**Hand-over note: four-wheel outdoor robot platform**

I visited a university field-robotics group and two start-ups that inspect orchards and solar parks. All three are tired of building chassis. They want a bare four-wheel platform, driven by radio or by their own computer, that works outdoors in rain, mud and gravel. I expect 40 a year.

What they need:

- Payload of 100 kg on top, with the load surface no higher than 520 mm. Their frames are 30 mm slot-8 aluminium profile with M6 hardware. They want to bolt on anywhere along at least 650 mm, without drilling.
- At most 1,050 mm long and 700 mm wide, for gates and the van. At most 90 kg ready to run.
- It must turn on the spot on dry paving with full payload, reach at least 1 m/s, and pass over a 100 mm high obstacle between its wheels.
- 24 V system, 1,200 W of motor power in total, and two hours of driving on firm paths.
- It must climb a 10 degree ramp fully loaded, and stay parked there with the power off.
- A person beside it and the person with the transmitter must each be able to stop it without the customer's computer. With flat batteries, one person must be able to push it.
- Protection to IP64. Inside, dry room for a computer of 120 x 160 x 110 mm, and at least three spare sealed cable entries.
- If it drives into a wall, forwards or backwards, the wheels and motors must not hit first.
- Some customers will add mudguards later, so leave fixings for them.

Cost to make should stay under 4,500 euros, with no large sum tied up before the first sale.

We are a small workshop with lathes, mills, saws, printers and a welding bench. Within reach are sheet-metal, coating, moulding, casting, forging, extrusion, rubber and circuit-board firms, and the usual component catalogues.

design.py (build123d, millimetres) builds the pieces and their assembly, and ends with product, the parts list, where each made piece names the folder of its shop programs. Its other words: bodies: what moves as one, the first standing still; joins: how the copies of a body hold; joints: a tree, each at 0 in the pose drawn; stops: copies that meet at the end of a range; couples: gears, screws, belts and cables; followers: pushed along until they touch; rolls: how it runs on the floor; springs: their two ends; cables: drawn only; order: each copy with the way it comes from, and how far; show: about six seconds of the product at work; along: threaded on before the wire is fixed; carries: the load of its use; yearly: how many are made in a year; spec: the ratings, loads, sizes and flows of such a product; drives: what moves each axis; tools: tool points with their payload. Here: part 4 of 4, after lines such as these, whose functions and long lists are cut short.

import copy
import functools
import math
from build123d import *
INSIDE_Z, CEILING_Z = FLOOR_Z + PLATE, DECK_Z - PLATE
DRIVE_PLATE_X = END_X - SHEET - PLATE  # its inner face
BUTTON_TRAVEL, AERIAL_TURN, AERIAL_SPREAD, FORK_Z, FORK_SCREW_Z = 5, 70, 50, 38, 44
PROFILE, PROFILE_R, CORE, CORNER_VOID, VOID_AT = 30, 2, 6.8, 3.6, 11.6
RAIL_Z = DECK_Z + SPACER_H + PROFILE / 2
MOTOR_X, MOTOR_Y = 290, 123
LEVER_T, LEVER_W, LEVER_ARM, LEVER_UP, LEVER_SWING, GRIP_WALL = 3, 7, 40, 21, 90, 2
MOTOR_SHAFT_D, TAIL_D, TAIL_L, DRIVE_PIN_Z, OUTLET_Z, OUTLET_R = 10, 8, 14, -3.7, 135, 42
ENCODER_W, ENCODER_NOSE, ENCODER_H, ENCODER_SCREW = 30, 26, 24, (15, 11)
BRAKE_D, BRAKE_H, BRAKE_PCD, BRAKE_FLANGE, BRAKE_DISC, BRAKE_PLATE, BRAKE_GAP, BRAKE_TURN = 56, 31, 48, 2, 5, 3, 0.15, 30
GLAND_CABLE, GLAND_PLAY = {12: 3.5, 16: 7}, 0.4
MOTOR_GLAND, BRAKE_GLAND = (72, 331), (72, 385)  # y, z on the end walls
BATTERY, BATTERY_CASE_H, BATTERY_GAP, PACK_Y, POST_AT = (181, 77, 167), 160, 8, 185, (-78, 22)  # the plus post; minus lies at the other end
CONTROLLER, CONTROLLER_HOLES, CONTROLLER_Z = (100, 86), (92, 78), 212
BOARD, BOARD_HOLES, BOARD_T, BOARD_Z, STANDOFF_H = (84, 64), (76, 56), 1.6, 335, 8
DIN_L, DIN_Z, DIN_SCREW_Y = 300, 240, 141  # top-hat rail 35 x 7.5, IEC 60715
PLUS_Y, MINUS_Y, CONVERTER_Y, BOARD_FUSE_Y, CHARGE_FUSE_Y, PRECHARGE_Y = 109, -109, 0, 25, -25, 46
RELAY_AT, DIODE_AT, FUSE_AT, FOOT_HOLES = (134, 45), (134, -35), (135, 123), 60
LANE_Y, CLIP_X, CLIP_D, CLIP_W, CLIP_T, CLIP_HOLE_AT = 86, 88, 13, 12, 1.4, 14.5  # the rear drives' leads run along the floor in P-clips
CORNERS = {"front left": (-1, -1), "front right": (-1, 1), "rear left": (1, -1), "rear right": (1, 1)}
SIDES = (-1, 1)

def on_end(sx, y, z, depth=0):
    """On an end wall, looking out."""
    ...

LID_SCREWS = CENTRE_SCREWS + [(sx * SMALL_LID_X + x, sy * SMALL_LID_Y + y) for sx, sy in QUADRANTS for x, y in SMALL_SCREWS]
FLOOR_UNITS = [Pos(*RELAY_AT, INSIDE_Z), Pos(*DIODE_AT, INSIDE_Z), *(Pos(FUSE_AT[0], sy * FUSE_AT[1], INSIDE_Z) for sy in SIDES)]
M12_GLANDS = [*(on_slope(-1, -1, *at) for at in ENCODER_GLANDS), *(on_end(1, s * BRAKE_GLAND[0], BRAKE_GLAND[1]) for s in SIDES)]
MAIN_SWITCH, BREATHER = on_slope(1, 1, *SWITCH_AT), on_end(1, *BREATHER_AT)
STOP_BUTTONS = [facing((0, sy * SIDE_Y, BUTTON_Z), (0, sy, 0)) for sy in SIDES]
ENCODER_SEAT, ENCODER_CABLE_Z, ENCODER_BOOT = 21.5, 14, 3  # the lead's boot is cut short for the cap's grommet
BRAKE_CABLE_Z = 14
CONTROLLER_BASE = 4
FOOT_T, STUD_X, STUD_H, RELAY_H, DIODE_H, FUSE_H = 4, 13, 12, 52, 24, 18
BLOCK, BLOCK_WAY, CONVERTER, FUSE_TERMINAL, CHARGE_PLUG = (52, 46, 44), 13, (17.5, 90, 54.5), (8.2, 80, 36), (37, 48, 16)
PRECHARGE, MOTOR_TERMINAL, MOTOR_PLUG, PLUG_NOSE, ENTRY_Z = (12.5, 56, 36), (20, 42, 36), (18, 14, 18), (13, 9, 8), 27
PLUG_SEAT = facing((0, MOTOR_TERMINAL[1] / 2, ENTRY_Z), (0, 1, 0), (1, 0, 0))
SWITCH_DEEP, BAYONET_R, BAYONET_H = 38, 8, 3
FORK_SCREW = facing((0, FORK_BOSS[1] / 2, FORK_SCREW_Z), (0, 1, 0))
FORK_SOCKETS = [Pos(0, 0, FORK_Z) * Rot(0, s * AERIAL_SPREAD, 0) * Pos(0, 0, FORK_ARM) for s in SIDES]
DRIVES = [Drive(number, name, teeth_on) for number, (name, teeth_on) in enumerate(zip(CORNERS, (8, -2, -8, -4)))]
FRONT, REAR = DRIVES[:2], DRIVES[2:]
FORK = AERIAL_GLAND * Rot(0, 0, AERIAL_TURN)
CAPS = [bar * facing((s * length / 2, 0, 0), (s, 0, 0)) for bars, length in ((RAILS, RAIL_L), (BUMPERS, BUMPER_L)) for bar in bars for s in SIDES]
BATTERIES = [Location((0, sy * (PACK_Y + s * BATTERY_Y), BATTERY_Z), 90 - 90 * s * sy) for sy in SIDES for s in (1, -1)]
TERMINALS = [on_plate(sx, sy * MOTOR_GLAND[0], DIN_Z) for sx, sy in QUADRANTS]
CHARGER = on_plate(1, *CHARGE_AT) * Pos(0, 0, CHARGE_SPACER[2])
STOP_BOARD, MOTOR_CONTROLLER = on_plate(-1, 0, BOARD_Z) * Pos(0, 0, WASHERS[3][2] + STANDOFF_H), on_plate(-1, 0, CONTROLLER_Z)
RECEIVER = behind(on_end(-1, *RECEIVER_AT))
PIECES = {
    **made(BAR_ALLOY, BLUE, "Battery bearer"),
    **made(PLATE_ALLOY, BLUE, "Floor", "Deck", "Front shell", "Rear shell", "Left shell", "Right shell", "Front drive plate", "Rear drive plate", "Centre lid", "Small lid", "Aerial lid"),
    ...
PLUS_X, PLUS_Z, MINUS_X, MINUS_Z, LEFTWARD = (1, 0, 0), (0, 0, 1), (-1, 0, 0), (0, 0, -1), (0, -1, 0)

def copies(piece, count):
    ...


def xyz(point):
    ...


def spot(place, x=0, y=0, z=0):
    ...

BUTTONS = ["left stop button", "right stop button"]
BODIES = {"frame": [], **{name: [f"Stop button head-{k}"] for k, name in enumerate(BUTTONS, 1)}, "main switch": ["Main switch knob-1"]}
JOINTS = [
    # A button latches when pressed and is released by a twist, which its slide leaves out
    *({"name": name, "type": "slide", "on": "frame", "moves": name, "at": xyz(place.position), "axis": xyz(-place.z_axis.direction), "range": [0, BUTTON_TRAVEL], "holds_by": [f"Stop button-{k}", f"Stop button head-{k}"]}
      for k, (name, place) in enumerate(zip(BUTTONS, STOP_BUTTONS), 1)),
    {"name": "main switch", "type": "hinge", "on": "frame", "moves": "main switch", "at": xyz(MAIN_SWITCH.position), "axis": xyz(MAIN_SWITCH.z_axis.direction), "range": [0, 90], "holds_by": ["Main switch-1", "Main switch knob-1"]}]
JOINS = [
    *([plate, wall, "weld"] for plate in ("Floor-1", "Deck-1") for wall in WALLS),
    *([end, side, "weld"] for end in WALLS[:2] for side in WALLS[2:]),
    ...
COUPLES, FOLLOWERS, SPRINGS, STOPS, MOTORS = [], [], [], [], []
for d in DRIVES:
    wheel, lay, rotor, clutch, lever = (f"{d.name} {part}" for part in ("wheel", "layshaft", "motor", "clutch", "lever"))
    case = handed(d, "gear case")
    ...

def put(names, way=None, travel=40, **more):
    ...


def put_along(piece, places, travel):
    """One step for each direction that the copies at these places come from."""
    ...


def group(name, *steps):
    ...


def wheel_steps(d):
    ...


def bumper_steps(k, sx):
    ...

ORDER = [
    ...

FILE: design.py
    put("Tray plate-1", PLUS_Z, 80), put(copies("Tray plate screw", 4), PLUS_Z, 80),
    *(step for d in DRIVES for step in wheel_steps(d)),
    *(step for k, sx in enumerate(SIDES) for step in bumper_steps(k, sx)),
    group("aerial", put("Aerial fork-1"), *put_along("Aerial fork screw", [FORK * FORK_SCREW], 20), *put_along("Aerial", [FORK * socket for socket in FORK_SOCKETS], 20)),
    group("aerial lid", put("Aerial lid-1"),
          put(["M16 gland-5", "M16 gland seal-5", "M16 gland ring-5"], PLUS_Z), put("M16 gland nut-5", MINUS_Z), put("@aerial", PLUS_Z)),
    put(["Centre seal-1", *copies("Small seal", 4)], PLUS_Z), put(["Centre lid-1", *copies("Small lid", 3)], PLUS_Z), put("@aerial lid", PLUS_Z, 70), put(copies("Lid screw", len(LID_SCREWS)), PLUS_Z),
    put(copies("Rail spacer", 6), PLUS_Z), put(copies("Top rail", 2), PLUS_Z), put(copies("Rail screw", 6), PLUS_Z, 60), *put_along("End cap", CAPS, 20)]


# ---------------------------------------------------------------- cables

def cable(d, finish, *corners):
    """A cable on the frame, bent round each corner on three and a half diameters."""
    points = [Vector(corner) for corner in corners]
    ways = [(b - a).normalized() for a, b in zip(points, points[1:])]
    through = [(points[0], ways[0])]
    for corner, before, after in zip(points[1:], ways, ways[1:]):
        reach = 3.5 * d * math.tan(math.radians(before.get_angle(after)) / 2)
        through += [(corner - before * reach, before), (corner + after * reach, after)]
    through.append((points[-1], ways[-1]))
    return {"d": d, "finish": finish, "through": [["frame", xyz(point), xyz(way)] for point, way in through]}


def straight(end, way, length):
    """A cable's end, and the corner that far from it."""
    return [Vector(end), Vector(end) + Vector(way) * length]


def through_gland(place, outside, inside):
    return [spot(place, z=outside), spot(place, z=-inside)]


def board_port(name, length):
    """The back of the keyed plug on one of the stop board's headers."""
    return straight(spot(STOP_BOARD, *BOARD_PORTS[name], BOARD_T + 10), PLUS_X, length)


def rail_entry(y, height, up, length, sx=1):
    """The top or bottom entry of a unit on a DIN rail."""
    return straight((sx * (DRIVE_PLATE_X - ENTRY_Z), y, DIN_Z + up * height / 2), (0, 0, up), length)


def block_way(y, way, top, length):
    """A way of the plus or the minus block, counted from the middle of the robot."""
    return rail_entry(y + math.copysign(1, y) * (way - 1.5) * BLOCK_WAY, BLOCK[1], 1 if top else -1, length)


def fuse_pole(y, up, length):
    return rail_entry(y, FUSE_TERMINAL[1], up, length)


def controller_pole(y, length):
    return straight(spot(MOTOR_CONTROLLER, y, CONTROLLER[1] / 2, CONTROLLER_BASE + 10), PLUS_Z, length)


def controller_pin(y, length):
    return straight(spot(MOTOR_CONTROLLER, y, -37, CONTROLLER_BASE + 12), PLUS_X, length)


def stud(unit, side, height, way, length):
    return straight(spot(FLOOR_UNITS[unit], side * STUD_X, 0, height + 8), way, length)


def post(battery, pole, way, length):
    """A battery's plus or minus post."""
    return straight(spot(battery, pole * POST_AT[0], POST_AT[1], BATTERY_CASE_H + 6), way, length)


def converter_pole(up, length):
    return straight((DRIVE_PLATE_X - 45, CONVERTER_Y, DIN_Z + up * CONVERTER[1] / 2), (0, 0, up), length)


def charger_pole(across, length):
    return straight(spot(CHARGER, across, -CHARGE_PLUG[1] / 2, CHARGE_PLUG[2] / 2), MINUS_Z, length)


def lane(sy, start, end, across, up):
    """A run along the floor through both P-clips of one side, that far from their middle."""
    return [(x, sy * (LANE_Y + across), INSIDE_Z + CLIP_T + CLIP_D / 2 + up) for x in (start, end)]


def motor_cable(d):
    """The motor's own lead, through its gland to its plug."""
    plug, (y, z) = spot(TERMINALS[d.number] * PLUG_SEAT, z=MOTOR_PLUG[2] - 6), MOTOR_GLAND
    return cable(GLAND_CABLE[16], BLACK_LEAD, spot(d.boot, OUTLET_R, 0, OUTLET_Z - 10), (d.sx * (MOTOR_X - 10), d.sy * y, z), (plug.X, plug.Y, z), plug)


def motor_feed(d):
    """From the motor's terminal to the controller."""
    y = d.sy * MOTOR_GLAND[0]
    if d in FRONT:
        return cable(GLAND_CABLE[16], BLACK_LEAD, *rail_entry(y, MOTOR_TERMINAL[1], -1, 26, -1), (-144, y, 193), (-150, d.sy * 36, 284), *controller_pole(d.sy * 36, 29)[::-1])
    run = lane(d.sy, 125, -122, 0, -2.9)
    return cable(GLAND_CABLE[16], BLACK_LEAD, *rail_entry(y, MOTOR_TERMINAL[1], -1, DIN_Z - MOTOR_TERMINAL[1] / 2 - run[0][2]), *run, (-128, d.sy * 25, 284), *controller_pole(d.sy * 25, 29)[::-1])


def brake_cable(d):
    start, way = spot(d.brake, BRAKE_D / 2, 0, BRAKE_CABLE_Z), d.brake.x_axis.direction
    entry = on_end(1, d.sy * BRAKE_GLAND[0], BRAKE_GLAND[1])
    return cable(3.5, BLACK_LEAD, *straight(start, way, 23), *through_gland(entry, 46, 116), *lane(d.sy, 112, -108, -2, 2.6), *board_port("left brake" if d.sy < 0 else "right brake", 98)[::-1])


def encoder_cable(d, length, *outside):
    k = 1 - d.number
    start = straight(spot(d.encoder, ENCODER_NOSE + ENCODER_BOOT, 0, ENCODER_CABLE_Z), d.encoder.x_axis.direction, length)
    x = -118 + 8 * k
    return cable(3.5, BLACK_LEAD, *start, *outside, *through_gland(M12_GLANDS[1 - d.number], 55, 25 + 8 * k), (x, -147, 385), (x, -140, 175), *controller_pin(-24 + 8 * k, 30 + 8 * k)[::-1])


BLACK_LEAD, RED_LEAD = "black rubber", "red rubber"
BOARD_PORTS = {"supply": (-36, -14.5), "converter": (-36, -1.5), "left brake": (-36, 16.25), "left button": (18, 27), "right button": (36, -13.75), "relay": (36, 4.5), "right brake": (36, 16.25),
               "radio": (0, 27), "charger": (-18, 27), "controller": (19, -8)}
MINUS, PLUS = SIDES
LEFT_OUTER, LEFT_INNER, RIGHT_OUTER, RIGHT_INNER = BATTERIES
SWITCH_STUDS = [spot(MAIN_SWITCH, 0, s * STUD_X, -SWITCH_DEEP - 8) for s in SIDES]

# Rails. 24 V, 80 A: two packs of two batteries, each on 6 mm2 through its 40 A fuse, then on 10 mm2 through the 100 A main switch to the plus block.
#   The four batteries are alike, so the packs' leads are no mirror images: plus leaves the left pack's outer battery and the right pack's inner one.
#   Drive rail: plus block, 200 A relay, controller; 10 mm2. Across the relay, the 100 A diode returns braking current and 220 ohm keep the controller's capacitors charged.
#   The controller is set to draw 80 A at most; a skid turn takes 24 A a motor at low speed, and so far less from the packs.
#   Board feed: plus block, the 5 A fuse on the DIN rail, stop board; 1 mm2. It returns to the controller's minus pole, where all signal grounds meet, so that they carry no motor current.
#   Stop rail, 24 V 0.9 A: the stop board's 3 A fuse, both buttons' first contacts in series and the board's self-holding relay, to the power relay's coil and both brakes;
#   the board's transistor closes their return only while the radio's safety channel is on. Either stop drops the power relay and applies the brakes.
#   The self-holding relay drops with either button or the charger's pilot, and picks up again only while the safety channel is off: releasing a button starts nothing.
#   The buttons' second contacts, also in series, take away the controller's enable input, which stops the motors even if the power relay has welded.
#   The board's ATtiny times the safety channel's pulses and opens on their loss; its program is not part of this design
#   12 V 1.25 A: the stop board's 1 A fuse and 30 V suppressor, converter, controller's logic. 5 V 0.2 A: controller, encoders, receiver.
# Left motors: controller channel 1, right motors: channel 2, 60 A a channel; 2 x 2.5 mm2 to each motor's terminal and plug, and through the M16 glands of the end walls.
#   The rear drives face the other way: each rear feed's two cores are crossed at the controller, so that a side's wheels turn together.
#   Each terminal's 20 A breaker passes the 30 A peak, and opens within seconds if one blocked motor takes its channel's whole current.
# Encoders: controller's counter inputs, through the front left M12 glands. Brakes: stop board, 0.38 A each, through the rear M12 glands.
# Receiver: controller's pulse inputs and the stop board; its two aerial leads run up the fork. These have loops, so that their lid lifts off.
# Charging plug: minus block, and through the 20 A fuse to the packs' fuses, ahead of the main switch; 4 mm2. Its pilot contact goes to the stop board.
CABLES = [
    *(cable(5, BLACK_LEAD, *post(low, PLUS, PLUS_Z, 20), *post(high, MINUS, PLUS_Z, 20)[::-1]) for low, high in ((LEFT_INNER, LEFT_OUTER), (RIGHT_OUTER, RIGHT_INNER))),
    cable(5, RED_LEAD, *post(LEFT_OUTER, PLUS, PLUS_Z, 20), *stud(2, -1, FUSE_H, PLUS_Z, 172)[::-1]),
    cable(5, RED_LEAD, *post(RIGHT_INNER, PLUS, PLUS_X, FUSE_AT[0] - STUD_X + POST_AT[0]), stud(3, -1, FUSE_H, PLUS_Z, 0)[0]),
    cable(5, RED_LEAD, *stud(2, 1, FUSE_H, PLUS_X, 24), *stud(3, 1, FUSE_H, PLUS_X, 24)[::-1]),
    cable(6.5, RED_LEAD, *stud(3, 1, FUSE_H, PLUS_Z, 110), *straight(SWITCH_STUDS[0], LEFTWARD, 52)[::-1]),
    cable(6.5, RED_LEAD, *straight(SWITCH_STUDS[1], LEFTWARD, 52), *block_way(PLUS_Y, 3, True, 110)[::-1]),
    cable(6.5, RED_LEAD, *block_way(PLUS_Y, 0, True, 32), *stud(0, 1, RELAY_H, PLUS_Z, 79)[::-1]),
    cable(6.5, RED_LEAD, *stud(0, -1, RELAY_H, MINUS_X, 45), (20, 8, 216), (-140, 8, 216), (-140, 8, 284), *controller_pole(8, 29)[::-1]),
    cable(6.5, BLACK_LEAD, *block_way(MINUS_Y, 0, True, 28), (150, -80, 291), (100, -8, 291), (100, -8, 216), (-140, -8, 216), (-140, -8, 284), *controller_pole(-8, 29)[::-1]),
    *(cable(5, RED_LEAD, *stud(1, s, DIODE_H, PLUS_Z, RELAY_H - DIODE_H), stud(0, s, RELAY_H, PLUS_Z, 0)[0]) for s in SIDES),
    cable(5, BLACK_LEAD, *post(LEFT_INNER, MINUS, PLUS_Z, 20), (125, -105, 354), *block_way(MINUS_Y, 3, True, 91)[::-1]),
    cable(5, BLACK_LEAD, *post(RIGHT_OUTER, MINUS, PLUS_Z, 19), (72, 142, 353), (104, 135, 350), (104, 40, 312), (135, -70, 315), *block_way(MINUS_Y, 2, True, 52)[::-1]),
    cable(4, RED_LEAD, *block_way(PLUS_Y, 0, False, 20), (209, 69, 197), *rail_entry(PRECHARGE_Y, PRECHARGE[1], -1, 15)[::-1]),
    cable(2.5, RED_LEAD, *rail_entry(PRECHARGE_Y, PRECHARGE[1], 1, 12), (150, 30, 278), *stud(0, -1, RELAY_H, PLUS_Z, 60)[::-1]),
    cable(4, RED_LEAD, *block_way(PLUS_Y, 2, True, 45), (211, 72, 308), *fuse_pole(BOARD_FUSE_Y, 1, 28)[::-1]),
    cable(4, RED_LEAD, *stud(2, 1, FUSE_H, PLUS_Z, 18), (178, -70, 195), (186, -45, 180), *fuse_pole(CHARGE_FUSE_Y, -1, 20)[::-1]),
    cable(4, RED_LEAD, *fuse_pole(CHARGE_FUSE_Y, 1, 25), *charger_pole(-11, 25)[::-1]),
    cable(4, BLACK_LEAD, *block_way(MINUS_Y, 1, True, 76), *charger_pole(11, 22)[::-1]),
    cable(2.5, BLACK_LEAD, *charger_pole(0, 40), (125, -72, 326), *lane(-1, 120, -113, 2.2, 2.6), *board_port("charger", 90)[::-1]),
    cable(2.5, RED_LEAD, *fuse_pole(BOARD_FUSE_Y, -1, 38), (170, 12, 162), (90, 12, 162), (70, -42, 162), (-170, -52, 162), (-175, -50.5, 300), *(p - Vector(0, 0, 2) for p in board_port("supply", 19)[::-1])),
    cable(2.5, BLACK_LEAD, *(p + Vector(5, 0, 0) for p in controller_pole(-8, 11)), (-177, -17, 266), (-177, -17, 300), *(p + Vector(0, 0, 2) for p in board_port("supply", 25)[::-1])),
    cable(3.5, BLACK_LEAD, *converter_pole(1, 15), (88, -35, 303), (88, -35, 195), (-90, -35, 195), (-90, -36, 333.5), board_port("converter", 0)[0]),
    cable(3.5, BLACK_LEAD, *converter_pole(-1, 25), (-140, 0, 170), *controller_pin(0, 30)[::-1]),
    cable(3.5, BLACK_LEAD, *straight(spot(FLOOR_UNITS[0], -22, 0, 30), MINUS_X, 224), *board_port("relay", 90)[::-1]),
    cable(3.5, BLACK_LEAD, *straight(spot(STOP_BUTTONS[0], 0, -5, -47), (0, 1, 0), 20), (-126, -200, 370), (-138, 18, 372), *board_port("left button", 40)[::-1]),
    cable(3.5, BLACK_LEAD, *straight(spot(STOP_BUTTONS[1], 0, -5, -47), LEFTWARD, 20), (-118, 200, 377), (-125, 80, 374), (-160, 80, 345), (-160, 55, 321), *board_port("right button", 24)[::-1]),
    cable(2.5, BLACK_LEAD, *board_port("controller", 26), (-165, 17, 290), (-165, 10, 185), *controller_pin(10, 24)[::-1]),
    cable(2.5, BLACK_LEAD, *straight(spot(RECEIVER, 23.5, 0, 8), (0, -1, 0), 26), (-208, 8, 378), (-180, 0, 382), *board_port("radio", 22)[::-1]),
    cable(2.5, BLACK_LEAD, *straight(spot(RECEIVER, 0, 13, 8), MINUS_Z, 40), (-175, 105, 290), (-175, 95, 175), *controller_pin(20, 30)[::-1]),
    *(cable(1.2, BLACK_LEAD, *straight(spot(RECEIVER, -s * 2 - 10, -13, 8), PLUS_Z, 10), (-205, 122 + 2 * s, 398), (-205, 122 + 2 * s, 330), spot(FORK, s, 0, -103), spot(FORK, s, 0, FORK_Z), spot(FORK * socket, z=-8)) for s, socket in zip(SIDES, FORK_SOCKETS)),
    *map(motor_cable, DRIVES), *map(motor_feed, DRIVES), *map(brake_cable, REAR),
    encoder_cable(FRONT[0], 22, (-334, -152, 400), (-296, -184, 390)),
    encoder_cable(FRONT[1], 14, (-303, 20, 393), (-284, -68, 390), (-246, -96, 388), (-238, -172, 383))]

WHEELS = [f"{name} wheel" for name in CORNERS]
LEVERS = [f"{name} lever" for name in CORNERS]

product = {
    "name": "Bigbot four-wheel outdoor robot platform",
    "yearly": 40,
    "pieces": PIECES, "bodies": BODIES, "joins": JOINS, "joints": JOINTS, "stops": STOPS, "couples": COUPLES, "followers": FOLLOWERS, "springs": SPRINGS,
    "drives": MOTORS, "cables": CABLES, "order": ORDER,
    "rolls": {"along": [-1, 0, 0], "wheels": [[wheel, d("Tyre")] for wheel, d in zip(WHEELS, DRIVES)]},
    # The payload rides on the two rails, over the middle of the deck.
    "tools": [{"on": "Deck-1", "at": [0, 0, RAIL_Z + PROFILE / 2], "payload_kg": 100}],
    "carries": [{"on": copies("Top rail", 2), "newtons": 981}],
    "show": [
        {"move": {"roll": 700}, "seconds": 2},
        {"move": {"roll": 0}, "seconds": 2},
        {"move": dict.fromkeys(BUTTONS, BUTTON_TRAVEL), "seconds": 0.4},
        {"move": dict.fromkeys(LEVERS, LEVER_SWING), "seconds": 0.8},
        {"move": dict.fromkeys(BUTTONS + LEVERS, 0), "seconds": 0.8}],
    "spec": {"size": [922, 658, None], "grams": 78000, "volts": 24, "watts": 1200, "ip": 64}}
